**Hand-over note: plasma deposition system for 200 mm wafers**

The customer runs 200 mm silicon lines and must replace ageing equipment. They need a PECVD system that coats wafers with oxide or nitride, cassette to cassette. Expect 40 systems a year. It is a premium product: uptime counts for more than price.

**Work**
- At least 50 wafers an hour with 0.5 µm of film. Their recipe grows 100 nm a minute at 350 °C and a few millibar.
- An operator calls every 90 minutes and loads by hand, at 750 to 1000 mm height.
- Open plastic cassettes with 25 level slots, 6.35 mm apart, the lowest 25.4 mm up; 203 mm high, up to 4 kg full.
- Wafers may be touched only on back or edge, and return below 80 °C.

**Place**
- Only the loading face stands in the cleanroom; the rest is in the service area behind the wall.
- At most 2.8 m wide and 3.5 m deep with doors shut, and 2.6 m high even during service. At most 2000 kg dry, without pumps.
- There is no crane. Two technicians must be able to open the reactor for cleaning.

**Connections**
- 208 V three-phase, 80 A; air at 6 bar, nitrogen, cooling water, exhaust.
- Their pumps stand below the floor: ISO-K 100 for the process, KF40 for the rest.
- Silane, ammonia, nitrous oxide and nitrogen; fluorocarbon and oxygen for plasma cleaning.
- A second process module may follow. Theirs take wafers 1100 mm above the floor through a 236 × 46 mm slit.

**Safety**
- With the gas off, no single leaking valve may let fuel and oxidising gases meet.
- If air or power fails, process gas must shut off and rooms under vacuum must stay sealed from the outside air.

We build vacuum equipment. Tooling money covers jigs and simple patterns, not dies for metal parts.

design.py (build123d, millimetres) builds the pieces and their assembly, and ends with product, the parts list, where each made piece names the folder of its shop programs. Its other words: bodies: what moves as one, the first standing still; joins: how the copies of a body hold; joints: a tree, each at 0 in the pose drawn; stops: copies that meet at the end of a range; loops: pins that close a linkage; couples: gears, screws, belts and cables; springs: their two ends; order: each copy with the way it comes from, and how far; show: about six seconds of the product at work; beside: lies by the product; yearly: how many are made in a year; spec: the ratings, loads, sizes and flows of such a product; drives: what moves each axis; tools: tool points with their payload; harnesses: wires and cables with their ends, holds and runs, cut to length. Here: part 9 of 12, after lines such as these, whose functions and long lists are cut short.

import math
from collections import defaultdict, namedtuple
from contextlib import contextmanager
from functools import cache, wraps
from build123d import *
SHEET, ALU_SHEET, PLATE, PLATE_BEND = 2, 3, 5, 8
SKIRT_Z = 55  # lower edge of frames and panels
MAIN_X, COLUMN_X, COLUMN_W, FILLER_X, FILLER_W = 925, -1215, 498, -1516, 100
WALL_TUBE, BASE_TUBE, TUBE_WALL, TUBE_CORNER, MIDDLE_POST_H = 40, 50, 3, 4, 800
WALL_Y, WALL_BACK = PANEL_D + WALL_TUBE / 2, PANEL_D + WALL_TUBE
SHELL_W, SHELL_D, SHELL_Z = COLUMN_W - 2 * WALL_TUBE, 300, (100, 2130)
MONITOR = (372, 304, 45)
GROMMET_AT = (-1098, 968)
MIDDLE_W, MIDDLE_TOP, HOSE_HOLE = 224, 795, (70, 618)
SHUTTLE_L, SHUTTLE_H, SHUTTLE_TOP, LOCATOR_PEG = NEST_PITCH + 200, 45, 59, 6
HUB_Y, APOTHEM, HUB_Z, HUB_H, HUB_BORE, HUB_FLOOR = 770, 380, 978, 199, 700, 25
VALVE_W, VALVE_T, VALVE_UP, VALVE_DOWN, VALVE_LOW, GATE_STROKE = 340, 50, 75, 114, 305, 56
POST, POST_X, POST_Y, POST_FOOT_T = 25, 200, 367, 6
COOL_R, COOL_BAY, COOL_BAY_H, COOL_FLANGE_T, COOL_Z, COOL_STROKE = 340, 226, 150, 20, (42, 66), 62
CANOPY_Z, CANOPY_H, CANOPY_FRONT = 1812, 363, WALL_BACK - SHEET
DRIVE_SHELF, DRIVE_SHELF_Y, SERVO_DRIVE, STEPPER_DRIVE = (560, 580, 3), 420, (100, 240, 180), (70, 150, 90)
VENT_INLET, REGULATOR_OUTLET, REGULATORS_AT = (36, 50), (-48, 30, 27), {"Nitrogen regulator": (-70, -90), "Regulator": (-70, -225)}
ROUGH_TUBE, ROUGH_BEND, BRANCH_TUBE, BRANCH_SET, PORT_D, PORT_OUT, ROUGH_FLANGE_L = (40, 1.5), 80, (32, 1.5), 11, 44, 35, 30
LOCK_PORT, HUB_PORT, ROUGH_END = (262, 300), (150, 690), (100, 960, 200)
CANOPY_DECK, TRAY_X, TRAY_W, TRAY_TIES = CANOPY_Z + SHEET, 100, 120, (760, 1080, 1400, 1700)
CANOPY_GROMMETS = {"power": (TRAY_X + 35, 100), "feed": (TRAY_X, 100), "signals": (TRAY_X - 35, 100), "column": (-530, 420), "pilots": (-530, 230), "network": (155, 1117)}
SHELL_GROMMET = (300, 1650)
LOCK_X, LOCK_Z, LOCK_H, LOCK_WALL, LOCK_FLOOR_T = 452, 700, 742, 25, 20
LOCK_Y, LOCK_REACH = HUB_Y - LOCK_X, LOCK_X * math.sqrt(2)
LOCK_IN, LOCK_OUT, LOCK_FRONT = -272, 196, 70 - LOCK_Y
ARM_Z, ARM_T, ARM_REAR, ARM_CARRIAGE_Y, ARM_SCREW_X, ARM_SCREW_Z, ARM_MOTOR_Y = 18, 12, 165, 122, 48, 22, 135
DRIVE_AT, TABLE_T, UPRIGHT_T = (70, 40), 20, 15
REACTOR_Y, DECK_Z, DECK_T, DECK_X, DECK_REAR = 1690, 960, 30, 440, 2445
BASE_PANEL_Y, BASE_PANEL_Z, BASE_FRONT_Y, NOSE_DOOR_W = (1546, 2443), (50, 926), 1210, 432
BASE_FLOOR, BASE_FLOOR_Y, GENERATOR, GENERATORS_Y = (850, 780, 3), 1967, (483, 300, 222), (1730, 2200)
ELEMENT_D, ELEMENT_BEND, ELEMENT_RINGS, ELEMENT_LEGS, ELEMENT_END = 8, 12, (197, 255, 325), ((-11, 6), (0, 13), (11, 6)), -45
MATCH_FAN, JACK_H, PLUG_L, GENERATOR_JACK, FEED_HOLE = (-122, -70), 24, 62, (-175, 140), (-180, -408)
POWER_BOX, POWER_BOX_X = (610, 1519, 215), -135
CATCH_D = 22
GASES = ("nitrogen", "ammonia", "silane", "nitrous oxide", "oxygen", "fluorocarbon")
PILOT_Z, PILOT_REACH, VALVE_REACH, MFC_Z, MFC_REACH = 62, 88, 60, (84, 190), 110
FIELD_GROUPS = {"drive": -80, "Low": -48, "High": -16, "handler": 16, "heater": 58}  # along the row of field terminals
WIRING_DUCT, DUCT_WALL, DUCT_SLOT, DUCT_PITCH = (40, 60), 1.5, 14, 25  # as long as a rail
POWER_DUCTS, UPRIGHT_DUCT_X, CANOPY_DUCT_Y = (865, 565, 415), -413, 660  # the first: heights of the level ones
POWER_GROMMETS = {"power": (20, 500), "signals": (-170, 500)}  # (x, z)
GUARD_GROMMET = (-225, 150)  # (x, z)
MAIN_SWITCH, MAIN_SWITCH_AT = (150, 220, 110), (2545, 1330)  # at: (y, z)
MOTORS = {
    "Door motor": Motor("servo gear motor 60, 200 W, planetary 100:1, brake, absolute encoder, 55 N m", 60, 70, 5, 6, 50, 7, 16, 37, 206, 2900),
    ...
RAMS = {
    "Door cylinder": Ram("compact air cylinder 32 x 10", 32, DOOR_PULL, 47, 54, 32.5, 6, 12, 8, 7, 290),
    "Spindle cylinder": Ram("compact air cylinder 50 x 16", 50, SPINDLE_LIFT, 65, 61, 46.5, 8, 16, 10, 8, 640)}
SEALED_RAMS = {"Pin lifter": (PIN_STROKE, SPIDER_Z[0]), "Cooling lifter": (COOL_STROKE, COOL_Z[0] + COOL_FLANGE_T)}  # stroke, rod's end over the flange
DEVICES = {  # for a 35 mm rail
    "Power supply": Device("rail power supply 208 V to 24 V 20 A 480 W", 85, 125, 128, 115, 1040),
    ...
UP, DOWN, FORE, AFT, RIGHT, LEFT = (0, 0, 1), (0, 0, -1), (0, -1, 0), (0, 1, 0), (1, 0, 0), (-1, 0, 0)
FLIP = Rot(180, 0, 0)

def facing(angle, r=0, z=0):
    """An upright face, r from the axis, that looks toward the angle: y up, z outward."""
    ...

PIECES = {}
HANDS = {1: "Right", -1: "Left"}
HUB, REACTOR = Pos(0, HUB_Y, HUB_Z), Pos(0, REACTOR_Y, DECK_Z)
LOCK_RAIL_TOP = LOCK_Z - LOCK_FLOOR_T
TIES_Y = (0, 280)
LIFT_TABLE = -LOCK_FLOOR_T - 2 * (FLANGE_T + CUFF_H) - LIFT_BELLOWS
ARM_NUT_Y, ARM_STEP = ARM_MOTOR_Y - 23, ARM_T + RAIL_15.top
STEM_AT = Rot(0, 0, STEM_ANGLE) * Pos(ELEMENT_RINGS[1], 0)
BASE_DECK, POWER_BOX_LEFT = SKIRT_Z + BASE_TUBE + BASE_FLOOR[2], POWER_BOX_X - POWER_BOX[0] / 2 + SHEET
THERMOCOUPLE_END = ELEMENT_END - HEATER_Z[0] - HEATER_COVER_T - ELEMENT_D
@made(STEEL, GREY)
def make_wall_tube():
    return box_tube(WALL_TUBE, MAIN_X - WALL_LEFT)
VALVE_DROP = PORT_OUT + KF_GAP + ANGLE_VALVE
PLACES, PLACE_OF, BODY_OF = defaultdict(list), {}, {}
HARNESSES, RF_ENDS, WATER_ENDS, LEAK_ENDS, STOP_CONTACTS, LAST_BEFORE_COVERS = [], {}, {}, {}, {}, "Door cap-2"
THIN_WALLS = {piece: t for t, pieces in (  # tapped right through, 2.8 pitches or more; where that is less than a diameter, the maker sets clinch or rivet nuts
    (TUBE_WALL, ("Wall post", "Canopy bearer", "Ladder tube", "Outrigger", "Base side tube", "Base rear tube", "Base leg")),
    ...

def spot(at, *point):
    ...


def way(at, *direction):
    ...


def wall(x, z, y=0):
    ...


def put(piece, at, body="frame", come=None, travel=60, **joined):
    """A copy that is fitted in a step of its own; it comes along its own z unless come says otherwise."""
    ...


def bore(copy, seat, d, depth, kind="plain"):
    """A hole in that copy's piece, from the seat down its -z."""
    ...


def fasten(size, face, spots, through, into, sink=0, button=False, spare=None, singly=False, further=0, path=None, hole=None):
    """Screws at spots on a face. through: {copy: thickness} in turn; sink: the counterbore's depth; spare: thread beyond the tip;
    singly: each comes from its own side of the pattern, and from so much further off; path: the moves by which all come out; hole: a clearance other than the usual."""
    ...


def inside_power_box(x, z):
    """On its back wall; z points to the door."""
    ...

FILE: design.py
def fit_coax_plug(unit, jack):
    """Screwed onto the 7-16 jack that stands on this face; gives the harness's end."""
    local = PLACE_OF[unit].inverse() * jack
    PIECES[unit.rpartition("-")[0]]["threads"] = [{"male": True, "d": 29, "pitch": 1.5, "from": spot(local, 0, 0, JACK_H - 14), "to": spot(local, 0, 0, JACK_H)}]
    at = jack * Pos(0, 0, JACK_H - 12)
    return {"on": unit, "drawn": put("Coax plug", at, BODY_OF[unit], travel=20), "by": "mould", "at": spot(at, 0, 0, PLUG_L), "out": way(at), "fitted_in_place": True}


def fit_drives(host, z, servos, steppers, islands):
    """Motor drives and valve islands stand near what they work: under the locks, and in the process module's base."""
    for piece, size, thick, (x, y), seats in (
            ("Servo drive", "M5x10", 3, (SERVO_DRIVE[0] / 2 + 7, 90), servos),
            ("Stepper drive", "M5x10", 3, (STEPPER_DRIVE[0] / 2 + 7, 50), steppers),
            ("Valve island", "M4x30", 22, (0, 63), islands)):
        for at in seats:
            fasten(size, at * Pos(0, 0, z + thick), [(x, y), (-x, -y)], {put(piece, at * Pos(0, 0, z)): thick}, host, button=size == "M5x10")


def end_on(copy, by, point, out, **more):
    """A harness's end; point and out are in the piece's coordinates."""
    return {"on": copy, "by": by, "at": spot(PLACE_OF[copy], *point), "out": way(PLACE_OF[copy], *out), **more}


def lay_line(name, kind, d, first, last, *run, holds=None, after=LAST_BEFORE_COVERS, **more):
    """One ready-made cable or hose. run: free lengths, points on its way, and holds."""
    HARNESSES.append({"name": name, "after": after, "ends": {"source": first, "load": last}, "holds": holds or {}, "runs": [["source", *run, "load"]],
                      "cables": [{"kind": kind, "d": d, "from": "source", "to": "load", **more}]})


def post_tie(k, z, d):
    post = f"Canopy post-{k}"
    return {"tie": post, "at": [spot(PLACE_OF[post])[0], HUB_Y + POST_Y + (POST + d) / 2 + 1, z], "along": list(UP)}


def tray_ties(x, *bundle):
    """bundle: its diameter at each tie, from the top."""
    return {f"tie {k}": {"tie": "Cable tray-1", "at": [TRAY_X + x, WALL_BACK + d / 2 + 0.5, z], "along": list(DOWN)} for k, (z, d) in enumerate(zip(TRAY_TIES[::-1], bundle), 1) if d}


def taped(sheet, at, along):
    return {"by": "tape", "on": sheet, "at": list(at), "along": list(along)}


def tied_down(sheet, face, along, d):
    """A cable tie through two holes in a sheet, round a bundle of diameter d that lies on this face."""
    side = Vector(way(face)).cross(Vector(along)) * (d / 2 + 3)
    for s in (-1, 1):
        bore(sheet, Pos(side * s) * face, 4, THIN_WALLS[sheet.rpartition("-")[0]])
    return {"tie": sheet, "at": spot(face, 0, 0, d / 2 + 0.5), "along": list(along)}


def breakout(at, along):
    return {"at": list(at), "along": list(along)}


def terminals(device, side, x, z, pitch=6):
    """A row of terminals on a rail device's lower or front side (-1), or on its upper or rear one (1); a bare name means its last copy."""
    copy = device if "-" in device else f"{device}-{len(PLACES[device])}"
    return end_on(copy, "ferrule", (x, side * DEVICES[copy.rpartition("-")[0]].h / 2, z), (0, side, 0), row=way(PLACE_OF[copy], *RIGHT), pitch=pitch)


def socket_of(ref, board=2):
    return {"board": f"Controller board-{board}", "ref": ref, "fitted_in_place": True, "keyed": "the three bus ports are alike, and any serves"}


MAINS, BUS, STOP_LOOPS = ("L1", "L2", "L3", "PE"), ("+24V", "GND", "CANH", "CANL"), ("S11", "S12", "S21", "S22")
BUS_CABLE, FLOW_BUS = "4x0.5 screened cable", "4x0.14 screened cable"
SHV_AMPS = 10  # the 400 kHz line has SHV plugs, the high-voltage kind of BNC


def core_colour(net, k):
    return {"L1": "brown", "L2": "black", "L3": "grey", "PE": "green-yellow", "+2": "brown", "GN": "blue"}.get(net[:2], ("yellow", "pink", "white", "violet")[k % 4])


def cable(kind, first, last, nets, amps, pins=range(1, 9), far_pins=range(1, 9)):
    """pins and far_pins: where its cores lie at its first and last end."""
    return {"kind": kind, "from": first, "to": last, "cores": [[net, str(a), str(b), core_colour(net, k), amps * (net != "PE")] for k, (net, a, b) in enumerate(zip(nets, pins, far_pins))]}


def lay_loom(name, ends, holds, runs, cables, after=LAST_BEFORE_COVERS, **wires):
    HARNESSES.append({"name": name, "after": after, "ends": ends, "holds": holds, "runs": runs, "cables": cables, **wires})


def lay_cable(name, kind, nets, amps, first, last, *run, holds=None):
    lay_loom(name, {"source": first, "load": last}, holds or {}, [["source", *run, "load"]], [cable(kind, "source", "load", nets, amps)])


def lay_dressed(name, nets, mm2, amps, first, last, *run, duct=None):
    cover = {"in": duct} if duct else {"cover": "ties"} if run[0] > 300 and len(nets) > 1 else {}
    HARNESSES.append({"name": name, "after": LAST_BEFORE_COVERS, "ends": {"source": first, "load": last}, "runs": [{"via": ["source", *run, "load"], "dressed": True, **cover}],
                      "wires": [[net, f"source.{k + 1}", f"load.{k + 1}", f"{mm2} mm2 {core_colour(net, k)}", amps * (net != "PE")] for k, net in enumerate(nets)]})


def lay_wires(name, nets, mm2, amps, first, last, length, bow, lift=0):
    """Single wires between two rail devices, dressed in a bow that stands so far beyond the farther one, and by lift further off the wall."""
    tips = [Vector(*end["at"]) for end in (first, last)]
    out, off = Vector(*first["out"]), Vector(*way(PLACE_OF[last["on"]])) * lift
    points = [list(tip + off + out * (max(p.dot(out) for p in tips) - tip.dot(out) + bow)) for tip in tips]
    lay_dressed(name, nets, mm2, amps, first, last, length, *points)


def duct_way(first, last, ducts, lane):
    """From an end through the nearest slot into a duct, along it, and out again; between two ducts by the upright one. lane: (across, over the floor)."""
    (across, high), halves = lane, []
    for end, k in ((first, ducts[0]), (last, ducts[-1])):
        duct = PLACE_OF[f"Wiring duct-{k}"]
        x, y, _ = spot(duct.inverse(), *end["at"])
        slot = DUCT_PITCH * max(-9, min(round(x / DUCT_PITCH), 9))
        corner = [(POWER_BOX_X - UPRIGHT_DUCT_X + 2 * across, across)] * (len(ducts) > 1)
        halves.append([spot(duct, *point, high) for point in ((slot, math.copysign(WIRING_DUCT[0] / 2 + 14, y)), (slot, across), *corner)])
    return halves[0] + [point for point in halves[1][::-1] if point not in halves[0]]


def lay_ducted(name, nets, mm2, amps, first, last, length, ducts, lane):
    """A short branch only crosses its duct."""
    points = duct_way(first, last, ducts, lane)
    inside = sum(math.dist(p, q) for p, q in zip(points, points[1:]))
    lay_dressed(name, nets, mm2, amps, first, last, length, *points, duct=f"Wiring duct-{ducts[0]}" if inside > 0.6 * length else None)


def wire_canopy_rail():
    for name, nets, mm2, amps, first, last, length, bow in (
            ("Breaker feed", MAINS[:3], 1.5, 10, ("Terminal row", -1, -18, 25), ("Breaker", -1, 0, 25, 18), 112, 40),
            ("Contactor feed", MAINS[:3], 1.5, 8, ("Breaker", 1, 0, 22, 18), ("Contactor", 1, 0, 22, 12), 115, 40),
            ("Switched mains", MAINS[:3], 1.5, 8, ("Contactor", -1, 0, 25, 12), ("Terminal row", -1, 12, 25), 254, 70),
            ("Fuse unit feed", BUS[:2], 4, 20, ("Power supply", -1, 0, 22, 8), ("Fuse unit", -1, -5, 22, 8), 148, 40),
            ("Safety relay feed", BUS[:2], 0.75, 0.5, ("Fuse unit", 1, 0, 58), ("Safety relay", 1, -12, 70), 94, 30),
            ("Contactor coil", ("COIL", "GND"), 0.75, 0.3, ("Safety relay", 1, 12, 70), ("Contactor", 1, 10, 64), 98, 30)):
        lay_wires(name, nets, mm2, amps, terminals(*first), terminals(*last), length, bow)
    lay_ducted("Power supply feed", MAINS[:2], 1.5, 2.5, terminals("Breaker", 1, -9, 42, 18), terminals("Power supply", 1, 20, 42, 8), 416, (5,), (-4, 42))
    lay_ducted("Power supply earth", MAINS[3:], 1.5, 0, terminals("Terminal row", 1, 0, 25), terminals("Power supply", 1, 0, 42), 527, (5,), (8, 25))
    lay_ducted("Stepper contactor feed", BUS[:2], 1.5, 6, terminals("Fuse unit", 1, -15, 30), terminals("Contactor-2", 1, -6, 22, 12), 346, (5,), (-8, 22))
    lay_ducted("Stepper contactor coil", ("COIL2", "GND"), 0.75, 0.3, terminals("Safety relay", 1, 12, 40), terminals("Contactor-2", 1, 14, 64), 427, (5,), (6, 52))
    lay_cable("Board supply", "2x0.75 cable", ("+24V_IN", "GND"), 2.5, socket_of("J1"), terminals("Fuse unit", -1, -26, 55), 360, [-10, 290, 1960], [40, 380, 1930])


def wire_drives():
    """Mains and 24 V come down the tray and go on from drive to drive; so does the bus, from the valve island."""
    deep, short = SERVO_DRIVE[1], STEPPER_DRIVE[1]
    mains = lambda k, x: end_on(f"Servo drive-{k}", "M12 power 4", (x, -deep / 2, 140), FORE, keyed="pins in, sockets out")
    volts = lambda k, x: end_on(f"Stepper drive-{k}", "pluggable 5.08 2", (x, -short / 2, 50), FORE, keyed="in and out are bridged")
    (x, y), ties = CANOPY_GROMMETS["power"], tray_ties(35, 14, 14, 14, 14)
    lay_loom("Drive power", {"row": terminals("Terminal row", 1, 15, 25), "contactor": terminals("Contactor-2", -1, -6, 25, 12), "servo": mains(1, 25), "stepper": volts(1, 18)},
             {"top": breakout((x, y + 110, 1900), FORE), **ties, "foot": breakout((x + 10, 80, 420), DOWN)},
             [["row", 640, [350, 600, 1850], [400, 500, 1870], [300, 350, 1900], "top"], ["contactor", 420, [-50, 400, 1840], [90, 385, 1850], "top"],
              ["top", 290, [x, y, 1840], [x, y, 1790], "tie 1", 300, "tie 2", 320, "tie 3", 320, "tie 4", 355, "foot"],
              ["foot", 445, [130, 200, 250], "servo"], ["foot", 340, [225, 70, 200], "stepper"]],
             [cable("4x1.5 cable", "row", "servo", MAINS, 8), cable("2x1.5 cable", "contactor", "stepper", BUS[:2], 6)])
    lay_cable("Servo mains link", "4x1.5 cable", MAINS, 4, mains(1, -25), mains(2, 25), 200, [0, 345, 238])
    lay_cable("Stepper supply link", "2x1.5 cable", BUS[:2], 3, volts(1, -18), volts(2, 18), 475, [150, 85, 140], [-150, 85, 140])
    for k, link in enumerate(((island_bus(1, -30), stepper_bus(2, -1), 390, [-70, 150, 200], [-160, 160, 300]), (stepper_bus(2, 1), servo_bus(2, -1), 385, [-170, 370, 400]),
                              (servo_bus(2, 1), servo_bus(1, -1), 205, [0, 465, 385]), (servo_bus(1, 1), stepper_bus(1, 1), 385, [170, 370, 400])), 1):
        lay_cable(f"Bus link {k}", BUS_CABLE, BUS, 0.3, *link)


def servo_bus(k, side):
    return end_on(f"Servo drive-{k}", "M12 4", (32 * side, 15 - SERVO_DRIVE[1] / 2, SERVO_DRIVE[2]), UP, keyed="pins in, sockets out")


def stepper_bus(k, side):
    return end_on(f"Stepper drive-{k}", "M12 4", (0, 50 * side, STEPPER_DRIVE[2]), UP, keyed="pins in, sockets out")


def island_bus(k, y):
    return end_on(f"Valve island-{k}", "M12 4", (45, y, 11), RIGHT, keyed="pins in, sockets out", fitted_in_place=True)


def wire_front():
    """From the board down the tray: gauges, lamps, door sensors, the middle stop button, the transfer lid's switch, and the drives' bus."""
    x, y = CANOPY_GROMMETS["signals"]
    sensor = lambda k: end_on(f"Door sensor-{k}", "JST GH 3", (0, 0, 0), DOWN, keyed="each branch reaches only its own")
    ends = {"front": socket_of("J7"), "gauges": socket_of("J6"), "bus": socket_of("J2"), "relay": terminals("Safety relay", -1, 0, 85, 5), "island": island_bus(1, 30),
            "stop": stop_terminals("middle stop"), "gauge 3": end_on("Gauge-1", "M12 4", (0, 0, 160), UP, fitted_in_place=True), "lid": end_on("Transfer lid switch-1", "M8 4", (0, 0, 45), UP, fitted_in_place=True)}
    holds = {"top": breakout((x - 70, y + 40, 1970), RIGHT), **tray_ties(-35, 17, 11, 10, 6), "middle": breakout((0, 30, 960), DOWN)}
    runs = [["front", 160, "top"], ["gauges", 190, "top"], ["bus", 200, [-75, 175, 1920], "top"], ["relay", 485, [60, 330, 2000], [-70, 200, 2000], "top"],
            {"via": ["top", 320, [x, y, 1880], [x, y, 1790], "tie 1", 300, "tie 2"], "cover": "ties"}, ["tie 2", 320, "tie 3", 320, "tie 4", 735, [50, 90, 300], "island"],
            ["tie 1", 510, [-30, 250, 1520], "gauge 3"], ["tie 1", 675, [-40, 220, 1500], [-145, 380, 1400], "lid"], ["tie 2", 260, [15, 110, 1260], "stop"], ["tie 3", 165, [20, 72, 1020], "middle"]]
    cables = [cable(BUS_CABLE, "bus", "island", BUS, 0.7), cable("4x0.25 cable", "relay", "stop", STOP_LOOPS, 0.05), cable("4x0.14 cable", "relay", "lid", ("S31", "S32", "S41", "S42"), 0.05, (5, 6, 7, 8))]
    for k, h in enumerate(HANDS, 1):
        ends.update({f"lamp {k}": end_on(f"Lock lamp-{k}", "ferrule", (0, 0, -42), DOWN, row=list(UP), pitch=8), f"gauge {k}": end_on(f"Lock gauge-{k + 1}", "M8 3", (0, 0, 72), UP, fitted_in_place=True),
                     f"sensor {2 * k - 1}": sensor(2 * k - 1), f"sensor {2 * k}": sensor(2 * k)})
        pads = [f"pad {k}{n}" for n in "abcd"]
        roof, flank = LOCK_Z + LOCK_H, LOCK_X + LOCK_OUT + 2.5
        holds.update({pad: taped(HANDS[h] + " lock body-1", (h * u, 110, z), along) for pad, (u, z, along) in
                      zip(pads, ((340, roof + 5, (h, 0, 0)), (590, roof + 2.5, (h, 0, 0)), (flank, 1330, DOWN), (flank, 1050, DOWN)))})
        past_tray = [455, [90, 110, 1560], [220, 110, 1465]] if h > 0 else [560, [20, 100, 1560], [-180, 110, 1470]]
        runs += [["tie 1", *past_tray, pads[0], 250, pads[1], 190, [h * (flank + 8), 110, roof + 2], pads[2], 280, pads[3], 305, [h * 760, 45, 900], [h * 770, 4, 860], f"sensor {2 * k - 1}"],
                 [pads[0], 200, [h * 440, 105, 1510], f"lamp {k}"], [pads[0], 325, [h * 410, 160, 1580], f"gauge {k}"], ["middle", 245, [h * 70, 28, 890], [h * 93, 34, 800], f"sensor {2 * k}"]]
        cables.append(cable("2x0.25 cable", "front", f"lamp {k}", ("+24V", f"LAMP{k}"), 0.02, (7 - k, 15 - k)))
    cables += [cable("3x0.14 cable", "front", f"sensor {k}", ("+24V", "GND", f"SENSOR{k}"), 0.03, (5 - k, ground, 13 - k)) for k, ground in enumerate((7, 8, 15, 16), 1)]
    cables += [cable("3x0.14 screened cable", "gauges", f"gauge {k}", ("+24V", "GND", f"GAUGE{k}"), 0.1, (k, ground, 5 + k)) for k, ground in enumerate((4, 5, 9), 1)]
    lay_loom("Front signals", ends, holds, runs, cables, "@shelf")


def stop_terminals(name):
    return end_on(STOP_CONTACTS[name], "ferrule", (0, 0, -45), DOWN, row=list(UP), pitch=8)


def wire_column():
    """From the canopy to the air plate's valves, and into the column: computer, screen and stop button"""
    (x, y), (inlet_y, inlet_z), side, back = CANOPY_GROMMETS["column"], SHELL_GROMMET, COLUMN_X + SHELL_W / 2, WALL_BACK + SHELL_D
    computer = lambda by, u, v, **more: end_on("Computer-1", by, (u, v, 150), UP, **more)
    monitor = lambda by, u: end_on("Monitor-1", by, (u, -100, -MONITOR[2]), DOWN)
    lay_loom("Column", {"host": socket_of("J5"), "bus": socket_of("J3"), "fuse": terminals("Fuse unit", -1, 0, 55), "relay": terminals("Safety relay", -1, 0, 60), "island": island_bus(3, 30),
                        "serial": computer("D-sub 9", 30, 70, fitted_in_place=True), "computer": computer("pluggable 5.08 2", 95, 70), "screen": monitor("pluggable 5.08 2", 90), "stop": stop_terminals("column stop"),
                        "dump": end_on("Regulator-1", "M8 3", (0, -45, 45), UP)},
             {"top": breakout((-260, y - 30, 1990), LEFT), "under": breakout((x - 110, y - 30, 1680), LEFT),
              "high": tied_down("Column shell-1", wall(side - 32, 1530, back), DOWN, 14), "low": tied_down("Column shell-1", wall(side - 32, 950, back), DOWN, 10)},
             [["host", 285, "top"], ["bus", 305, "top"], ["fuse", 450, [60, 385, 1930], [-40, 390, 1990], "top"], ["relay", 515, [120, 380, 1940], [-40, 395, 2000], "top"],
              {"via": ["top", 565, [x, y, 1860], [x, y, 1780], "under"], "cover": "grey braid"}, ["under", 495, [-830, 250, 1665], [-840, 110, 1662], "island"],
              {"via": ["under", 560, [side + 40, inlet_y, inlet_z], [side - 20, inlet_y, inlet_z], "high"], "cover": "grey braid"},
              ["under", 385, [-660, 300, 1590], [-540, 220, 1545], "dump"], ["high", 415, "screen"], ["high", 595, "stop"], ["high", 580, "low"], ["low", 330, "serial"], ["low", 325, "computer"]],
             [cable("3x0.25 screened cable", "host", "serial", ("TXD", "RXD", "GND"), 0.01, far_pins=(2, 3, 5)), cable(BUS_CABLE, "bus", "island", BUS, 0.2), cable("2x1 cable", "fuse", "computer", BUS[:2], 5),
              cable("2x0.5 cable", "fuse", "screen", BUS[:2], 1.3, (3, 4)), cable("4x0.25 cable", "relay", "stop", STOP_LOOPS, 0.05), cable("2x0.25 cable", "relay", "dump", ("DUMP", "GND"), 0.1, (5, 6))])
    usb, (x, z) = lambda u: computer("USB-A", u, -80, keyed="any port serves"), GROMMET_AT
    lay_line("Video", "HDMI cable", 6, computer("HDMI", -40, -80), monitor("HDMI", -40), 830, amps=0.1)
    lay_line("Touch", "USB cable", 4, usb(20), monitor("USB-B", 20), 830, amps=0.1)
    lay_line("Keyboard", "white USB cable", 4, usb(70), end_on("Keyboard-1", "lead", (125, 67, 12), AFT), 540, [x - 3, 30, z], [x - 3, -15, z], [x - 3, -100, z + 11], after="@key tray", amps=0.2)
    lay_line("Trackball", "white USB cable", 4, usb(105), end_on("Trackball-1", "lead", (25, 69, 12), AFT), 540, [x + 3, 30, z], [x + 3, -15, z], [x + 3, -100, z + 11], after="@key tray", amps=0.1)


def lay_air_supply():
    """From the regulator through the air plate's island to the one under the locks, and the pilots of the nitrogen valves."""
    port = lambda k, point, out: end_on(f"Valve island-{k}", "fitting", point, out)
    pilot = lambda valve: port(3, (0, 11 * (valve - 4.5), 56), UP)
    under = lambda x, y, d: tied_down("Canopy floor-1", Pos(x, y, CANOPY_Z) * FLIP, RIGHT, d)
    lay_line("Air inlet", "PU hose 8x6", 8, end_on("Regulator-1", "fitting", (35, 0, REGULATOR_OUTLET[2]), RIGHT), port(3, (-45, -45, 16), LEFT), 88)
    lay_line("Handler air", "PU hose 8x6", 8, port(3, (0, 70, 11), AFT), port(1, (0, 70, 11), AFT), 400, [-640, 140, 1780], "left", 300, "middle", 565, [TRAY_X, 130, 1720], "tie 2", 320, "tie 3", 320, "tie 4",
             795, [110, 130, 350], [150, 270, 150], holds={"left": under(-380, 160, 8), "middle": under(-80, 160, 8), **tray_ties(0, 0, 8, 8, 8)})
    vent = lambda k: end_on(f"Vent valve-{k}", "fitting", (0, 0, 78), UP)
    lay_line("Left vent air", "PU hose 4x2.5", 4, pilot(5), vent(2), 420)
    lay_line("Right vent air", "PU hose 4x2.5", 4, pilot(6), vent(1), 445, "left", 350, "middle", 350, "right", 365, holds={name: under(x, 290, 4) for name, x in (("left", -380), ("middle", -30), ("right", 320))})
    x, y = CANOPY_GROMMETS["pilots"]
    for k, (name, length) in enumerate((("Transfer vent air", 975), ("Transfer purge air", 910)), 1):
        lay_line(name, "PU hose 4x2.5", 4, pilot(7 + k), end_on(f"Block valve-{k}", "fitting", (0, 0, 50), UP), length, [x, y + 9 - 6 * k, 1780], [x, y + 9 - 6 * k, 1850], [-250, 310, 1960])


def wire_servos():
    socket = lambda unit, k: end_on(f"Servo drive-{unit}", "M17", (0, 70 * k, SERVO_DRIVE[2]), UP, keyed="numbered sleeve")
    for name, motor, source, amps, run in (
            ("Right door motor", "Door motor case-1", socket(1, -1), 1.6, (920, [90, 500, 450], [400, 520, 520], [670, 400, 560])),
            ("Left door motor", "Door motor case-2", socket(2, -1), 1.6, (920, [-90, 500, 450], [-400, 520, 520], [-670, 400, 560])),
            ("Right elevator motor", "Lift motor case-1", socket(1, 0), 2.8, (725, [150, 575, 420], [400, 580, 200], [515, 510, 120])),
            ("Left elevator motor", "Lift motor case-2", socket(2, 0), 2.8, (630, [-150, 575, 420], [-310, 580, 220], [-378, 510, 120])),
            ("Robot turn motor", "Turn motor case-1", socket(2, 1), 1.6, (470, [-120, 670, 450], [-270, 760, 560])),
            ("Spindle motor", "Turn motor case-2", socket(3, 1), 1.6, (525, [310, 1980, 450], [90, 1850, 496])),
            ("Hoist motor", "Hoist motor case-1", socket(3, -1), 4.8, (435, [320, 2220, 450], [305, 2350, 560]))):
        m = MOTORS[motor.rpartition(" ")[0]]
        angled = {"exit": list(DOWN)} if name == "Hoist motor" else {}
        lay_line(name, "hybrid servo flex cable", 8, source, end_on(motor, "M17", (0, m.square / 2 + 6, 11 - m.length), AFT, **angled), *run, amps=amps)
    lay_line("Robot reach motor", "hybrid servo robot cable", 6, socket(1, 1), end_on("Reach motor case-1", "lead", (0, 0, -MOTORS["Reach motor"].length), DOWN),
         800, [110, 680, 400], [130, 760, 250], [50, 790, 190], [0, 770, 400], amps=0.9)


def wire_steppers():
    socket = lambda unit: end_on(f"Stepper drive-{unit}", "M12 17", (0, 0, STEPPER_DRIVE[2]), UP)
    lay_line("Throttle", "stepper cable", 6, socket(3), end_on("Throttle body-1", "M12 12", (155, 0, -35), DOWN), 570, amps=1.2)
    for k, h in enumerate(HANDS, 1):
        at, shaft = Pos(h * LOCK_X, LOCK_Y, LOCK_Z), f"Arm feedthrough-{k}"
        lay_line(HANDS[h] + " arm feed", "stepper flex cable", 6, socket(k), end_on(shaft, "M12 17", (0, 0, -TABLE_T - 8), DOWN), 580, [h * 270, 170, 330], [h * 400, 210, 170], amps=1.5)
        glued = lambda x, y, along: {"by": "glue", "on": f"Arm stage-{k}", "at": spot(at, x, y, ARM_Z + ARM_STEP - 1.7), "along": list(along)}  # vacuum epoxy
        ties = {"deck": ("Arm deck", -24, 10, ARM_Z, FORE), "wing": ("Arm stage", -ARM_SCREW_X - 23, 145, ARM_Z + ARM_STEP, AFT), "edge": ("Arm stage", 24, -130, ARM_Z + ARM_STEP, AFT),
                "tail": ("Arm tongue", 24, 85, ARM_Z + 2 * ARM_STEP, FORE)}
        for name, (piece, x, y, z, along) in ties.items():
            bore(f"{piece}-{k}", at * Pos(x - math.copysign(4.5, x), y, z + ARM_T), 4, ARM_T)
            ties[name] = {"tie": f"{piece}-{k}", "at": spot(at, x + math.copysign(2.2, x), y, z + ARM_T / 2), "along": list(along)}
        motor = lambda n: end_on(f"Arm motor case-{n}", "solder", (0, 27, -29), AFT, row=list(AFT), pitch=2)
        loads = {"arm": motor(2 * k - 1), "tongue": motor(2 * k), "swivel": end_on(f"Swivel case-{k}", "solder", (30, 35, 20), AFT, row=list(UP), pitch=2)}
        HARNESSES.append({
            "name": HANDS[h] + " arm", "after": f"Cassette platform-{k}", "ends": {"shaft": end_on(shaft, "lead", (0, 4, 9 - LIFT_TABLE), AFT), **loads},
            "holds": {"fork": {"at": spot(at, 0, 55, 9), "along": list(AFT)}, **ties, "under": glued(-40, 140, FORE), "middle": glued(-18, -20, FORE), "nose": glued(0, -160, (1, 0, 0))},
            "runs": [["shaft", 55, "fork"], {"via": ["fork", 255, spot(at, 50, 130, 10), spot(at, 82, 150, 45), spot(at, 68, 160, 98), "arm"], "cover": "twisted"},
                     ["fork", 130, spot(at, -18, 85, 12), spot(at, -34, 55, 20), "deck"], {"via": ["deck", 250, spot(at, -50, -30, 44), "wing"], "cover": "twisted"},
                     ["wing", 125, spot(at, -80, 160, 95), spot(at, -66, 160, 138), "tongue"], ["wing", 85, spot(at, -66, 170, 50), "under"], ["under", 165, "middle"],
                     ["middle", 152, spot(at, -18, -140, 56), "nose", 48, "edge"], {"via": ["edge", 305, spot(at, 28, 98, 66), spot(at, 29, 118, 84), "tail"], "cover": "twisted"},
                     ["tail", 60, "swivel"]],
            "wires": [[f"{HANDS[h]} {load} {phase}", f"shaft.{4 * n + pin}", f"{load}.{pin}", f"AWG26 {colour} PTFE flex", 1.2]
                      for n, load in enumerate(loads) for pin, (phase, colour) in enumerate((("A1", "black"), ("A2", "green"), ("B1", "red"), ("B2", "blue")), 1)]
                     + [[f"{HANDS[h]} {load} home", f"shaft.{13 + n}", f"{load}.5", "AWG30 white PTFE flex", 0.01] for n, load in enumerate(loads)]
                     + [[f"{HANDS[h]} home common", first, f"{load}.6", "AWG30 yellow PTFE flex", 0.03] for first, load in zip(("shaft.16", "arm.6", "tongue.6"), loads)]})


TWIN_HOSE = "twin PU hose 3x2"
WATCHED_SLIDES = ("Reactor gate", "Lift pins", "Spindle lift", "Cooling pins", *(f"{side} {slide}" for side in HANDS.values() for slide in ("gate", "shuttle", "door pull")))


def lay_watched_hose(name, ends, holds, run):
    """The lead of the cylinder's two end switches is tied to its hose, and parts from it near each end; below a door's cylinder, which stands close to the skirt."""
    parted, last = 110, max(k for k, word in enumerate(run) if isinstance(word, int))
    fork = lambda end, sense: breakout(Vector(*end["at"]) + Vector(*end["out"]) * parted, Vector(*end["out"]) * sense)
    far = breakout(run.pop(), UP) if name.endswith("door pull") else fork(ends["load"], -1)
    run[0] -= parted - 25
    run[last] -= parted - 25
    lay_loom(name + " air", ends, {**holds, "near": fork(ends["source"], 1), "far": far},
             [["source", parted, "near"], ["input", parted - 20, "near"], {"via": ["near", *run, "far"], "cover": "ties"}, ["far", parted, "load"], ["far", parted + 10, "switches"]],
             [{"kind": TWIN_HOSE, "d": 6, "from": "source", "to": "load"}, cable("4x0.14 cable", "input", "switches", ("+24V", "GND", name + " in", name + " out"), 0.02)])


def lay_hoses():
    """One twin hose from its pilot valve to each double-acting cylinder."""
    gate = lambda k: (f"Slit valve body-{k}", (0, -VALVE_LOW, VALVE_T / 2), FORE)
    ram = lambda name, k: (f"{name} case-{k}", (0, -RAMS[name].square / 2, RAMS[name].length / 2), FORE)
    lifter = lambda name: (f"{name} case-1", (0, 0, -SEALED_RAMS[name][0] - 80), DOWN)
    hoses = [("Cooling pins", 1, 4, ("Cooling lifter case-1", (-7, -20, -COOL_STROKE - 68), FORE), (440, "pipe", 420, [0, 320, 660], [-5, 255, 780])), ("Reactor gate", 2, 0, gate(3), (1215, [-300, 1800, 450], [-30, 1230, 610])),
             ("Lift pins", 2, 2, lifter("Pin lifter"), (790, [-370, 1935, 780], "rear", 230, "front", 565, [-330, 1530, 830], [-70, 1440, 705])),
             ("Spindle lift", 2, 4, ram("Spindle cylinder", 1), (955, [-290, 1890, 520], [-50, 1570, 610]))]
    for k, h in enumerate(HANDS, 1):
        hoses += [(HANDS[h] + " gate", 1, 4.5 + 1.5 * h, gate(k), (775, [h * 255, 475, 600])),
                  (HANDS[h] + " shuttle", 1, 4.5 + 2.5 * h, (f"Shuttle case-{k}", (-h * SHUTTLE_L / 2, 0, 20), (-h, 0, 0)),
                   (1080, [h * 60, 150, 560], [h * HOSE_HOLE[0], 30, HOSE_HOLE[1]], [h * HOSE_HOLE[0], -30, HOSE_HOLE[1]], [h * 135, -290, 720])),
                  (HANDS[h] + " door pull", 1, 4.5 + 4.5 * h, ram("Door cylinder", k), (690, [h * 180, 150, 580], HANDS[h] + " inner", 270, HANDS[h] + " outer", 310, [h * 720, 170, 668], [h * 748, 204, 755]))]
    poppet = lambda k: (f"Roughing valve body-{k}", (0, 0, 190), UP)
    hoses += [("Transfer roughing", 1, 5, poppet(1), (790, [60, 560, 620])), ("Right roughing", 1, 8, poppet(2), (400,)), ("Left roughing", 1, 1, poppet(3), (400,))]
    holds = {"pipe": taped("Roughing cross tube-1", (0, LOCK_PORT[1] + ROUGH_TUBE[0] / 2 + 3.5, LOCK_RAIL_TOP - VALVE_DROP), UP),
             **{f"{side} {name}": taped(side + " lock floor-1", (h * x, 130, LOCK_RAIL_TOP - 3.5), (h, 0, 0)) for h, side in HANDS.items() for name, x in (("inner", 330), ("outer", 600))},
             **{name: taped("Base side tube-4", (-400, y, DECK_Z - DECK_T - BASE_TUBE - 3.5), FORE) for name, y in (("rear", 1850), ("front", 1620))}}
    for name, island, valve, (copy, point, out), run in hoses:
        on_island = lambda by, x, **more: end_on(f"Valve island-{island}", by, (x, 11 * (valve - 4.5), 56), UP, **more)
        ends, own = {"source": on_island("fitting", 0), "load": end_on(copy, "fitting", point, out)}, {word: holds[word] for word in run if isinstance(word, str)}
        if name in WATCHED_SLIDES:
            ends.update(input=on_island("M8 4", 30, keyed="it is tied to its valve's hose"), switches=end_on(copy, "lead", Vector(point) + Vector(AFT if out[0] else RIGHT) * 14, out))
            lay_watched_hose(name, ends, own, list(run))
        else:
            lay_line(name + " air", TWIN_HOSE, 6, *ends.values(), *run, holds=own)


def in_box(x, deep, z):
    """A place in the power box, so far from its back wall."""
    return spot(inside_power_box(x, z), 0, 0, deep)


def through(grommet, x=0, z=0, reach=30):
    """Two places in line with a grommet of the power box: inside, and in the base."""
    u, v = POWER_GROMMETS[grommet]
    return [in_box(u + x, deep, v + z) for deep in (reach, -reach)]


def on_side_wall(deep, z, d):
    return tied_down("Power box-1", Pos(*in_box(POWER_BOX_LEFT, deep, z)) * facing(0), UP, d)


def along_head(h, y, d, z=DECK_Z - DECK_T - 35):
    """On the inner face of the base's right or left head."""
    return taped(f"Base side tube-{(7 - h) // 2}", (h * (DECK_X - BASE_TUBE - d / 2 - 0.5), y, z), FORE)


def field_terminals(load, side):
    """Three phases come in above; they leave with their earth below."""
    return terminals("Field terminals", side, FIELD_GROUPS[load] - 4 * (side > 0), 25, 8)


def on_generator(band, by, x, y, **more):
    return end_on(band + " frequency generator-1", by, (x, y, GENERATOR[2]), UP, **more)


def wire_power_box():
    """From the main switch to the field terminals, and the 24 V control circuit"""
    phases, pole = MAINS[:3], lambda unit, side, z=30: terminals(unit, side, 0, z, 18)
    block = lambda side, z: terminals("Distribution block", side, -11, z, 22)
    lay_dressed("Mains inlet", MAINS, 25, 61, end_on("Main switch-1", "ferrule", (0, 0, 0), DOWN, row=list(DOWN), pitch=11), terminals("Distribution block", 1, 0, 40, 22),
                433, in_box(-330, 98, MAIN_SWITCH_AT[1]), in_box(-220, 50, 1300), in_box(-220, 40, 1170))
    for name, nets, mm2, amps, *lay in (
            ("Main contactor feed", phases, 25, 55, block(-1, 40), terminals("Main contactor", -1, 0, 40, 16), 173, 60),
            ("Heater breaker feed", phases, 25, 55, terminals("Main contactor", 1, 0, 18, 16), pole("Load breaker-3", 1, 18), 164, 60),
            ("High frequency breaker feed", phases, 16, 31, pole("Load breaker-3", 1, 42), pole("Load breaker-2", 1, 42), 153, 60, 10),
            ("Low frequency breaker feed", phases, 16, 16, pole("Load breaker-2", 1, 18), pole("Load breaker-1", 1, 18), 148, 60),
            ("Drive breaker feed", phases, 16, 6, pole("Load breaker-1", 1, 42), pole("Breaker-1", 1, 42), 153, 60, 10),
            ("Handler breaker feed", phases, 16, 13, block(1, 15), pole("Breaker-2", 1, 18), 175, 55),
            ("Control breaker feed", phases, 16, 2.5, pole("Breaker-2", 1, 42), pole("Breaker-3", 1, 42), 153, 60, 10),
            ("Heater relay feed", phases, 6, 25, terminals("Contactor-1", -1, 0, 40, 12), terminals("Heater relay", -1, 0, 40, 20), 145, 45),
            ("Switched heater", phases, 6, 25, terminals("Heater relay", 1, 0, 25, 20), terminals("Field terminals", 1, FIELD_GROUPS["heater"], 25, 16), 179, 50),
            ("Process fuse feed", BUS[:2], 4, 12, terminals("Power supply-1", -1, 0, 22, 8), terminals("Fuse unit-1", -1, -5, 22, 8), 147, 40)):
        lay_wires(name, nets, mm2, amps, *lay)
    for lay in (
            ("Drive branch", phases, 1.5, 6, pole("Breaker-1", -1), field_terminals("drive", 1), 222, (1,), (0, 27)),
            ("Low frequency branch", phases, 6, 10, pole("Load breaker-1", -1), field_terminals("Low", 1), 238, (1,), (0, 19)),
            ("High frequency branch", phases, 6, 15, pole("Load breaker-2", -1), field_terminals("High", 1), 286, (1,), (0, 32)),
            ("Handler branch", phases, 1.5, 10, pole("Breaker-2", -1), field_terminals("handler", 1), 521, (1,), (0, 44)),
            ("Heater branch", phases, 6, 25, pole("Load breaker-3", -1), terminals("Contactor-1", 1, 0, 60, 12), 329, (1,), (0, 30)),
            ("Control branch", MAINS[:2], 1.5, 2.5, terminals("Breaker-3", -1, -9, 30, 18), terminals("Power supply-1", 1, 20, 30, 8), 238, (1,), (0, 30)),
            ("Control earth", MAINS[3:], 1.5, 0, terminals("Distribution block", -1, 33, 40), terminals("Power supply-1", 1, 0, 40), 194, (1,), (0, 36)),
            ("Field earth", MAINS[3:], 16, 0, terminals("Distribution block", -1, 33, 12), terminals("Field terminals", 1, 92, 10), 380, (1,), (0, 11)),
            ("Interlock feed", BUS[:2], 0.75, 1.5, terminals("Fuse unit-1", -1, 26, 55), terminals("Interlock controller", 1, 46, 55), 505, (2, 3), (0, 42)),
            ("Temperature controller feed", BUS[:2], 0.75, 0.5, terminals("Fuse unit-1", -1, 9, 55), terminals("Temperature controller", 1, 12, 20), 633, (2, 3), (0, 24)),
            ("Main contactor coil", ("MAIN", "GND"), 0.75, 0.9, terminals("Interlock controller", 1, 46, 92), terminals("Main contactor", -1, 15, 88), 1036, (3, 1), (3, 54)),
            ("Heater demand", ("HEAT", "GND"), 0.75, 0.05, terminals("Temperature controller", 1, -12, 92), terminals("Heater relay", -1, -25, 112), 959, (3, 2), (3, 48)),
            ("Heater cut-out", ("LIMIT", "GND"), 0.75, 0.3, terminals("Temperature controller", 1, 12, 92), terminals("Contactor-1", -1, 12, 68), 810, (3, 2), (-3, 35))):
        lay_ducted(*lay)
    lay_cable("Process board supply", "2x0.75 cable", ("+24V_IN", "GND"), 2, socket_of("J1", 1), terminals("Fuse unit-1", -1, -9, 55), 245, in_box(-100, 85, 420), "wall", 425, in_box(-120, 80, 570), in_box(-300, 75, 605),
              holds={"wall": tied_down("Power box-1", inside_power_box(-95, 490), UP, 5.5)})
    lay_cable("Temperature bus", BUS_CABLE, BUS, 0.1, socket_of("J2", 1), terminals("Temperature controller", -1, 0, 70), 295, in_box(-105, 110, 215), in_box(-140, 85, 165))
    lay_cable("Power box lock", "4x0.25 cable", ("LOCK2", "GND", "T1", "SHUT2"), 0.2, terminals("Interlock controller", -1, 30, 70), end_on("Door magnet-2", "lead", (0, 0, -SHEET - 8), DOWN),
              315, in_box(-340, 90, 170), "low", 360, "high", 185, holds={name: on_side_wall(120, z, 5) for name, z in (("low", 320), ("high", 680))})


def wire_service_stops():
    """Up the power box's left wall, and along its back under the roof; the hoist's two-hand control goes with them."""
    holds = {**{name: on_side_wall(deep, z, 11) for name, deep, z in (("low", 160, 330), ("middle", 160, 640), ("high", 160, 930), ("top", 190, 1240))},
             **{name: tied_down("Power box-1", inside_power_box(x, 1530), RIGHT, 9) for name, x in (("near", -300), ("far", -30))},
             "behind chain": tied_down("Power box-1", inside_power_box(60, 1340), UP, 9)}
    lay_loom("Service stops", {"interlock": terminals("Interlock controller", -1, -20, 85, 4), "left": stop_terminals("left service stop"), "right": stop_terminals("right service stop"),
                               "hoist": end_on("Hoist control-1", "lead", (0, 0, -SHEET - 8), DOWN, fitted_in_place=True)}, holds,
             [{"via": ["interlock", 400, in_box(-300, 130, 150), "low", 320, "middle", 300, "high", 325, "top"], "cover": "ties"},
              ["top", 410, in_box(-390, 185, 1460), in_box(-330, 130, 1500), "left"], ["top", 545, in_box(-420, 185, 1500), in_box(-410, 90, 1550), "near", 280, "far", 165, "right"],
              ["far", 250, "behind chain", 280, in_box(80, 100, 1225), "hoist"]],
             [cable("4x0.25 cable", "interlock", side, ("T1", f"{side.upper()}1", "T2", f"{side.upper()}2"), 0.05, range(first, first + 4)) for side, first in (("left", 1), ("right", 5))]
             + [cable("6x0.25 cable", "interlock", "hoist", ("+24V", "GND", "HAND1A", "HAND1B", "HAND2A", "HAND2B"), 0.1, range(9, 15))])

def wire_wafer_sensors():
    """Each to an input of the nearest valve island."""
    under = lambda x: tied_down("Canopy floor-1", Pos(x, 255, CANOPY_Z) * FLIP, RIGHT, 4)
    holds = {"left": under(-380), "middle": under(-30), "right": under(290),
             **{name: {"tie": "Roughing branch-1", "at": [ROUGH_END[0] - BRANCH_TUBE[0] / 2 - 2.5, y, LOCK_RAIL_TOP - VALVE_DROP], "along": list(FORE)} for name, y in (("rear", 860), ("front", 560))}}
    for k, (name, island, valve, run) in enumerate((("Blade", 1, 5, (460, "rear", 300, "front", 525)), ("Right cassette", 3, 2, (350, "right", 320, "middle", 350, "left", 420)), ("Left cassette", 3, 0, (380,))), 1):
        ties = {word: {**holds[word], "along": list(FORE if island == 1 else LEFT)} for word in run if isinstance(word, str)}
        lay_cable(name + " sensor", "3x0.14 cable", ("+24V", "GND", name + " seen"), 0.05, end_on(f"Wafer sensor-{k}", "M8 3", (0, 0, 45), UP, keyed="numbered sleeve"),
                  end_on(f"Valve island-{island}", "M8 3", (-30, 11 * (valve - 4.5), 56), UP, keyed="numbered sleeve"), *run, holds=ties)


def wire_earth():
    """Painted joints and hinges are no earth: each frame has its own lead, under a screw on bare metal, and the power box's door a flexible one."""
    lug = lambda face, out: {"on": next(copy for copy, at in PLACE_OF.items() if "screw" in copy and (at.position - face.position).length < 0.01), "by": "ring M6", "at": spot(face), "out": list(out), "row": way(face)}
    head, bearer = inside_power_box(POWER_BOX_X - 200, PLACE_OF["Base rear tube-2"].position.Z), facing(90, WALL_BACK + SHEET, CANOPY_Z + WALL_TUBE / 2) * Pos(-350, 0)
    side = {"on": "Power box-1", "by": "weld", "at": in_box(POWER_BOX_X + POWER_BOX[0] / 2 - SHEET, 140, 1300), "out": list(LEFT)}
    for name, mm2, first, last, *run in (
            ("Base earth", 16, terminals("Distribution block", -1, 44, 26), lug(head, RIGHT), 130),
            ("Handler earth", 4, terminals("Terminal row", -1, 25, 10), lug(bearer, UP), 450, [350, 260, 1890]),
            ("Door earth", 6, side, end_on("Power box door-1", "weld", (110, 400, -SHEET), DOWN), 260)):
        HARNESSES.append({"name": name, "after": "@power box door" if last["by"] == "weld" else LAST_BEFORE_COVERS, "ends": {"source": first, "load": last}, "runs": [["source", *run, "load"]],
                          "wires": [["PE", "source.1", "load.1", f"{mm2} mm2 green-yellow flex", 0]]})


def wire_base_power():
    """Generators, heater and drives. Each of the three elements lies between two phases."""
    inside, outside = through("power", 6, reach=55)
    ends = {"drive": field_terminals("drive", -1), "heater": terminals("Field terminals", -1, FIELD_GROUPS["heater"], 25, 8), "fuse": terminals("Fuse unit-1", -1, -26, 55),
            "servo": end_on("Servo drive-3", "M12 power 4", (25, -SERVO_DRIVE[1] / 2, 140), FORE), "stepper": end_on("Stepper drive-3", "pluggable 5.08 2", (18, -STEPPER_DRIVE[1] / 2, 50), FORE)}
    stem, wires = REACTOR * STEM_AT * Pos(0, 0, ELEMENT_END), []
    holds = {"box": breakout(inside, FORE), "base": breakout(outside, FORE), "rear": along_head(1, 1930, 10), "front": along_head(1, 1680, 10), "stem": breakout(spot(Pos(70, 10, -65) * stem), LEFT),
             "floor": tied_down("Base floor-1", Pos(268, 1940, BASE_DECK), FORE, 7)}
    runs = [{"via": [name, 330, in_box(ends[name]["at"][0], 110, 610), in_box(26, 125, 520), "box"], "cover": "braid"} for name in ("drive", "heater")] + [
        ["fuse", 525, in_box(-290, 130, 590), in_box(-40, 140, 520), "box"], {"via": ["box", 110, "base"], "cover": "ties"}, ["base", 530, [130, 2330, 480], [295, 2360, 300], "servo"],
        ["base", 765, [90, 2320, 500], [255, 2200, 380], [260, 2050, 150], "floor", 400, [268, 1720, 130], [330, 1690, 155], "stepper"],
        {"via": ["base", 780, [60, 2280, 530], [200, 2130, 660], [370, 2020, 860], "rear", 250, "front", 335, [350, 1540, 865], "stem"], "cover": "braid"}]
    cables = [cable("4x1.5 cable", "drive", "servo", MAINS, 6), cable("2x1.5 cable", "fuse", "stepper", BUS[:2], 2)]
    for band, amps, run in (("High", 15, (695, [40, 2200, 520], [100, 1900, 510])), ("Low", 10, (215,))):
        ends.update({band: field_terminals(band, -1), band + " generator": on_generator(band, "M40 4", 100, 40, keyed="each branch reaches only its own")})
        runs += [[band, 345, in_box(ends[band]["at"][0], 110, 610), in_box(26, 125, 520), "box"], ["base", *run, band + " generator"]]
        cables.append(cable("4x6 cable", band, band + " generator", MAINS, amps))
    for k, (ring, (x, y)) in enumerate(zip(("Inner", "Middle", "Outer"), ELEMENT_LEGS)):
        for leg, side, terminal in ((ring + " start", 1, 2 * k + 1), (ring + " end", -1, (2 * k + 2) % 6)):
            net, ends[leg] = MAINS[terminal // 2], {"on": ring + " element-1", "by": "lead", "at": spot(stem, x, side * y, 0), "out": list(DOWN)}
            runs.append(["stem", 120, leg])
            wires.append(["Heater " + net, f"heater.{terminal + 1}", leg + ".1", f"4 mm2 {core_colour(net, k)} PTFE", 14.5])
    lay_loom("Base power", ends, holds, runs, cables, wires=wires)


def wire_handler_feed():
    """Mains, the stop loop and the bus, along the floor to the handler; mains and stop loop go on up the tray."""
    (inside, outside), (x, y) = through("power", -15, reach=40), CANOPY_GROMMETS["feed"]
    floor = lambda v: taped("Base floor-1", (405, v, BASE_DECK + 7.5), FORE)
    shelf = lambda u, v: tied_down("Drive shelf-1", Pos(u, v, SKIRT_Z + WALL_TUBE + DRIVE_SHELF[2]), FORE, 14)
    ties = {name: {**tie, "along": list(UP)} for name, tie in tray_ties(17.5, 11, 11, 11, 11).items()}
    lay_loom("Handler feed", {"mains": field_terminals("handler", -1), "interlock": terminals("Interlock controller", 1, -30, 92), "row": terminals("Terminal row", 1, -15, 25),
                              "relay": terminals("Safety relay", -1, 0, 35), "process bus": stepper_bus(3, -1), "handler bus": stepper_bus(1, -1)},
             {"box": breakout(inside, FORE), "rear": floor(2280), "middle": floor(1950), "front": floor(1620), **over_sills(1, 14), "shelf": shelf(200, 560), "foot": shelf(156, 190), **ties,
              "top": breakout((x + 10, y + 130, 2020), AFT)},
             [["mains", 270, in_box(-10, 85, 610), in_box(0, 95, 520), "box"], ["interlock", 360, in_box(-190, 125, 420), in_box(-30, 110, 480), "box"],
              ["box", 770, outside, [40, 2385, 440], [380, 2390, 180], "rear", 330, "middle", 330, "front"], ["process bus", 350, [370, 1740, 290], "front"],
              {"via": ["front", 520, "base", 195, "rear tie", 300, "front tie", 220, "shelf"], "cover": "ties"}, ["shelf", 560, [285, 330, 200], [265, 200, 300], "handler bus"],
              ["shelf", 390, [160, 330, 108], "foot", 735, [118, 100, 180], "tie 4", 320, "tie 3", 320, "tie 2", 300, "tie 1", 405, [x, y, 1790], [x, y, 1900], "top"],
              ["top", 620, [240, 480, 2010], [265, 610, 1930], [270, 600, 1850], "row"], ["top", 325, [160, 340, 1950], [140, 390, 1855], "relay"]],
             [cable("4x1.5 cable", "mains", "row", MAINS, 10), cable("6x0.25 cable", "interlock", "relay", ("T1", "STOP1", "T2", "STOP2", "REAR1", "REAR2"), 0.05),
              cable("3x0.5 screened cable", "process bus", "handler bus", BUS[1:], 0.05, (2, 3, 4), (2, 3, 4))])


def over_sills(h, d):
    """On the three cross tubes between the process module and the drive shelf."""
    tubes = {"base": ("Base front tube-1", 130, BASE_FRONT_Y + BASE_TUBE / 2), "rear tie": ("Rear tie-1", 130, HUB_Y + TIES_Y[1]), "front tie": ("Front tie-1", 200, HUB_Y + TIES_Y[0])}
    return {name: taped(tube, (h * x, y, SKIRT_Z + BASE_TUBE + d / 2 + 0.5), FORE) for name, (tube, x, y) in tubes.items()}


def wire_process_signals():
    """Gauges, thermocouple, flow controllers, the switches that the interlock controller watches, and its loop to each RF generator."""
    (inside, outside), hole = through("signals", 0, 8, 45), PLACE_OF["Large grommet-1"]
    lead = lambda copy, point, out: end_on(copy, "lead", point, out, fitted_in_place=True)
    gauge = lambda x: end_on("Reactor gauge-1", "M8 3", (x, 0, 135), UP, keyed="pins for the reading, sockets for the relay", fitted_in_place=True)
    flow = lambda k, x: end_on(f"Gas stick-{k}", "M8 4", (x, 0, MFC_Z[1]), UP, keyed="pins in, sockets out")
    switches = {"trip": (gauge(18), ("T1", "VACUUM")), "exhaust": (lead("Exhaust switch-1", (0, -28, 15), FORE), ("T2", "EXHAUST")),
                "gas door": (lead("Door magnet-1", (0, 0, -SHEET - 8), DOWN), ("LOCK1", "GND", "T1", "SHUT1")),
                "lid": (lead("Lid switch-1", (0, 0, -DECK_T - 12), DOWN), ("T1", "LID1", "T2", "LID2")),
                **{name + " water": (lead(f"Flow switch-{k}", (0, 0, 50), UP), ("+24V", "GND", f"WATER{k}")) for k, name in enumerate(("generator", "chamber"), 1)},
                **{band + " RF": (on_generator(band, "M8 3", -190, 20, keyed="each branch reaches only its own"), (f"RF{k}A", f"RF{k}B")) for k, band in enumerate(("High", "Low"), 1)}}
    cables, pin = [], 1
    for name, (_, nets) in switches.items():
        cables.append(cable(f"{len(nets)}x0.25 cable", "interlock", name, nets, 0.2, range(pin, pin + len(nets))))
        pin += len(nets)
    cables += [cable("3x0.14 screened cable", "gauges", name, ("+24V", "GND", f"GAUGE{k}"), 0.35, (k, (4, 5, 9)[k - 1], 5 + k)) for k, name in enumerate(("gauge", "fuels", "oxidisers"), 1)]
    cables += [cable(FLOW_BUS, "bus", "flow", BUS, 0.75), cable("4x0.25 screened thermocouple cable", "temperature", "thermocouple", ("K1+", "K1-", "K2+", "K2-"), 0)]
    lay_loom("Process signals", {"gauges": socket_of("J6", 1), "bus": socket_of("J4", 1), "interlock": terminals("Interlock controller", 1, -8, 55, 4), "temperature": terminals("Temperature controller", 1, 0, 55),
                                 "gauge": gauge(-18), "fuels": lead("Pressure transducer-1", (0, 0, 42), UP), "oxidisers": lead("Pressure transducer-2", (0, 0, 42), UP), "flow": flow(len(GASES), 100),
                                 "thermocouple": lead("Thermocouple-1", (0, 0, THERMOCOUPLE_END - 14), DOWN), **{name: end for name, (end, _) in switches.items()}},
             {"box": breakout(inside, FORE), "base": breakout(outside, FORE), "gas box": breakout(spot(hole, 0, 10, 60), UP), "rear": along_head(-1, 2000, 9), "front": along_head(-1, 1720, 9),
              "across": taped("Base rear tube-2", (120, DECK_REAR - BASE_TUBE - 4.5, 895), RIGHT)},
             [["gauges", 425, in_box(-40, 130, 330), in_box(-150, 120, 490), "box"], ["bus", 325, in_box(-85, 115, 380), in_box(-155, 110, 490), "box"],
              {"via": ["interlock", 245, in_box(-215, 95, 430), in_box(-180, 100, 495), "box"], "cover": "ties"},
              ["temperature", 215, in_box(-165, 105, 450), "box"], {"via": ["box", 90, "base"], "cover": "ties"},
              {"via": ["base", 625, [-240, 2300, 600], spot(hole, 0, 10, -100), "gas box"], "cover": "ties"}, ["gas box", 565, [-380, 2400, 1130], [-392, 2410, 1350], "flow"],
              ["gas box", 205, [-350, 2200, 1045], [-330, 2187, 990], "fuels"], ["gas box", 225, [-350, 2330, 1045], [-330, 2357, 990], "oxidisers"], ["gas box", 505, [-346, 2405, 1120], "exhaust"], ["gas box", 380, [-350, 2100, 1120], [-365, 2090, 1240], "gas door"],
              ["base", 645, [-230, 2280, 600], [-370, 2100, 860], "rear", 280, "front"], ["front", 375, [-340, 1600, 780], [-250, 1560, 740], "gauge"], ["front", 435, [-330, 1600, 760], [-220, 1560, 720], "trip"],
              ["front", 775, [-320, 1530, 850], [-100, 1490, 800], [90, 1475, 805], "thermocouple"], ["base", 650, [-150, 2340, 620], [-110, 2385, 860], "across"],
              ["base", 260, [-185, 2270, 470], "Low RF"], ["base", 720, [-215, 2150, 500], [-200, 1820, 480], "High RF"],
              ["across", 320, [240, 2400, 830], "generator water"], ["across", 360, [280, 2400, 835], "chamber water"], ["across", 730, [372, 2365, 870], [375, 2200, 860], [375, 2040, 850], "lid"]], cables)
    for k in range(1, len(GASES)):
        lay_cable(f"Flow controller link {k}", FLOW_BUS, BUS, 0.125 * k, flow(k + 1, 68), flow(k, 100), 125)


def wire_base_guards():
    """Along the process base's sills, from the catches of its four covers and from its two leak sensors to the interlock controller."""
    (x, z), sill_top, edge = GUARD_GROMMET, SKIRT_Z + BASE_TUBE, BASE_FLOOR[0] / 2 - 12
    catch = lambda k, out: end_on(f"Magnet catch-{k}", "lead", Vector(out) * CATCH_D / 2 + Vector(0, 0, 7), out, fitted_in_place=True)
    ends = {"interlock": terminals("Interlock controller", -1, 0, 30, 4), "wall leak": LEAK_ENDS["reactor wall"], "seal leak": LEAK_ENDS["spindle seal"]}
    holds = {"base": breakout(in_box(x, -35, z), FORE), "wall": taped("Power box-1", in_box(-290, -2.5, 520), UP),
             **{name: taped("Base rear tube-1", (s, DECK_REAR - 35, sill_top + 4.5), RIGHT) for name, s in (("middle", -20), ("corner", 260))}}
    runs = [{"via": ["interlock", 190, in_box(x, 50, z + 10), "base"], "cover": "ties"}, ["base", 220, "middle", 290, "corner", 235, [355, 2365, 125], "Right rear"], ["base", 260, [-340, 2360, 130], "Left rear"],
            ["base", 410, [-280, 2385, 260], "wall", 450, [-240, 2360, 720], [-165, 2265, 755], "wall leak"], ["Left front", 555, [-300, 1560, 250], [-190, 1680, 400], "seal leak"]]
    for n, (h, side) in enumerate(HANDS.items()):
        door, leg = PLACE_OF[f"Magnet catch-{2 * n + 1}"], f"Base leg-{3 * n + 2}"
        low = lambda along, height: [*spot(door, along, 0, -BASE_TUBE / 2)[:2], height]
        ends.update({side + " door": catch(2 * n + 1, LEFT), side + " panel": catch(2 * n + 2, AFT)})
        holds.update({f"{side} {name}": taped("Base floor-1", (h * edge, y, BASE_DECK + 5.5), FORE) for name, y in (("rear", 2270), ("fork", 2080), ("side", 1860), ("front", 1640))})
        holds.update({side + " nose": taped(f"Base nose tube-{n + 1}", low(-170, sill_top + 3), way(door, *RIGHT)), side + " leg": taped(leg, low(-BASE_TUBE / 2 - 3, 380), UP)})
        runs += [[side + " rear", 200, side + " fork", 230, side + " side", 230, side + " front", 290, [h * 352, 1535, 115], side + " nose", 355, side + " leg", 145, side + " door"],
                 [side + " fork", 175, [h * 425, 2005, 150], side + " panel"]]
    cables, pin = [], 1
    for name in list(ends)[1:]:
        nets = ("+24V", "GND", name) if name.endswith("leak") else ("+24V", "GND", name + " A", name + " B")
        cables.append(cable(f"{len(nets)}x0.14 cable", "interlock", name, nets, 0.05, range(pin, pin + len(nets))))
        pin += len(nets)
    lay_loom("Base guards", ends, holds, runs, cables, "Magnet catch-4")
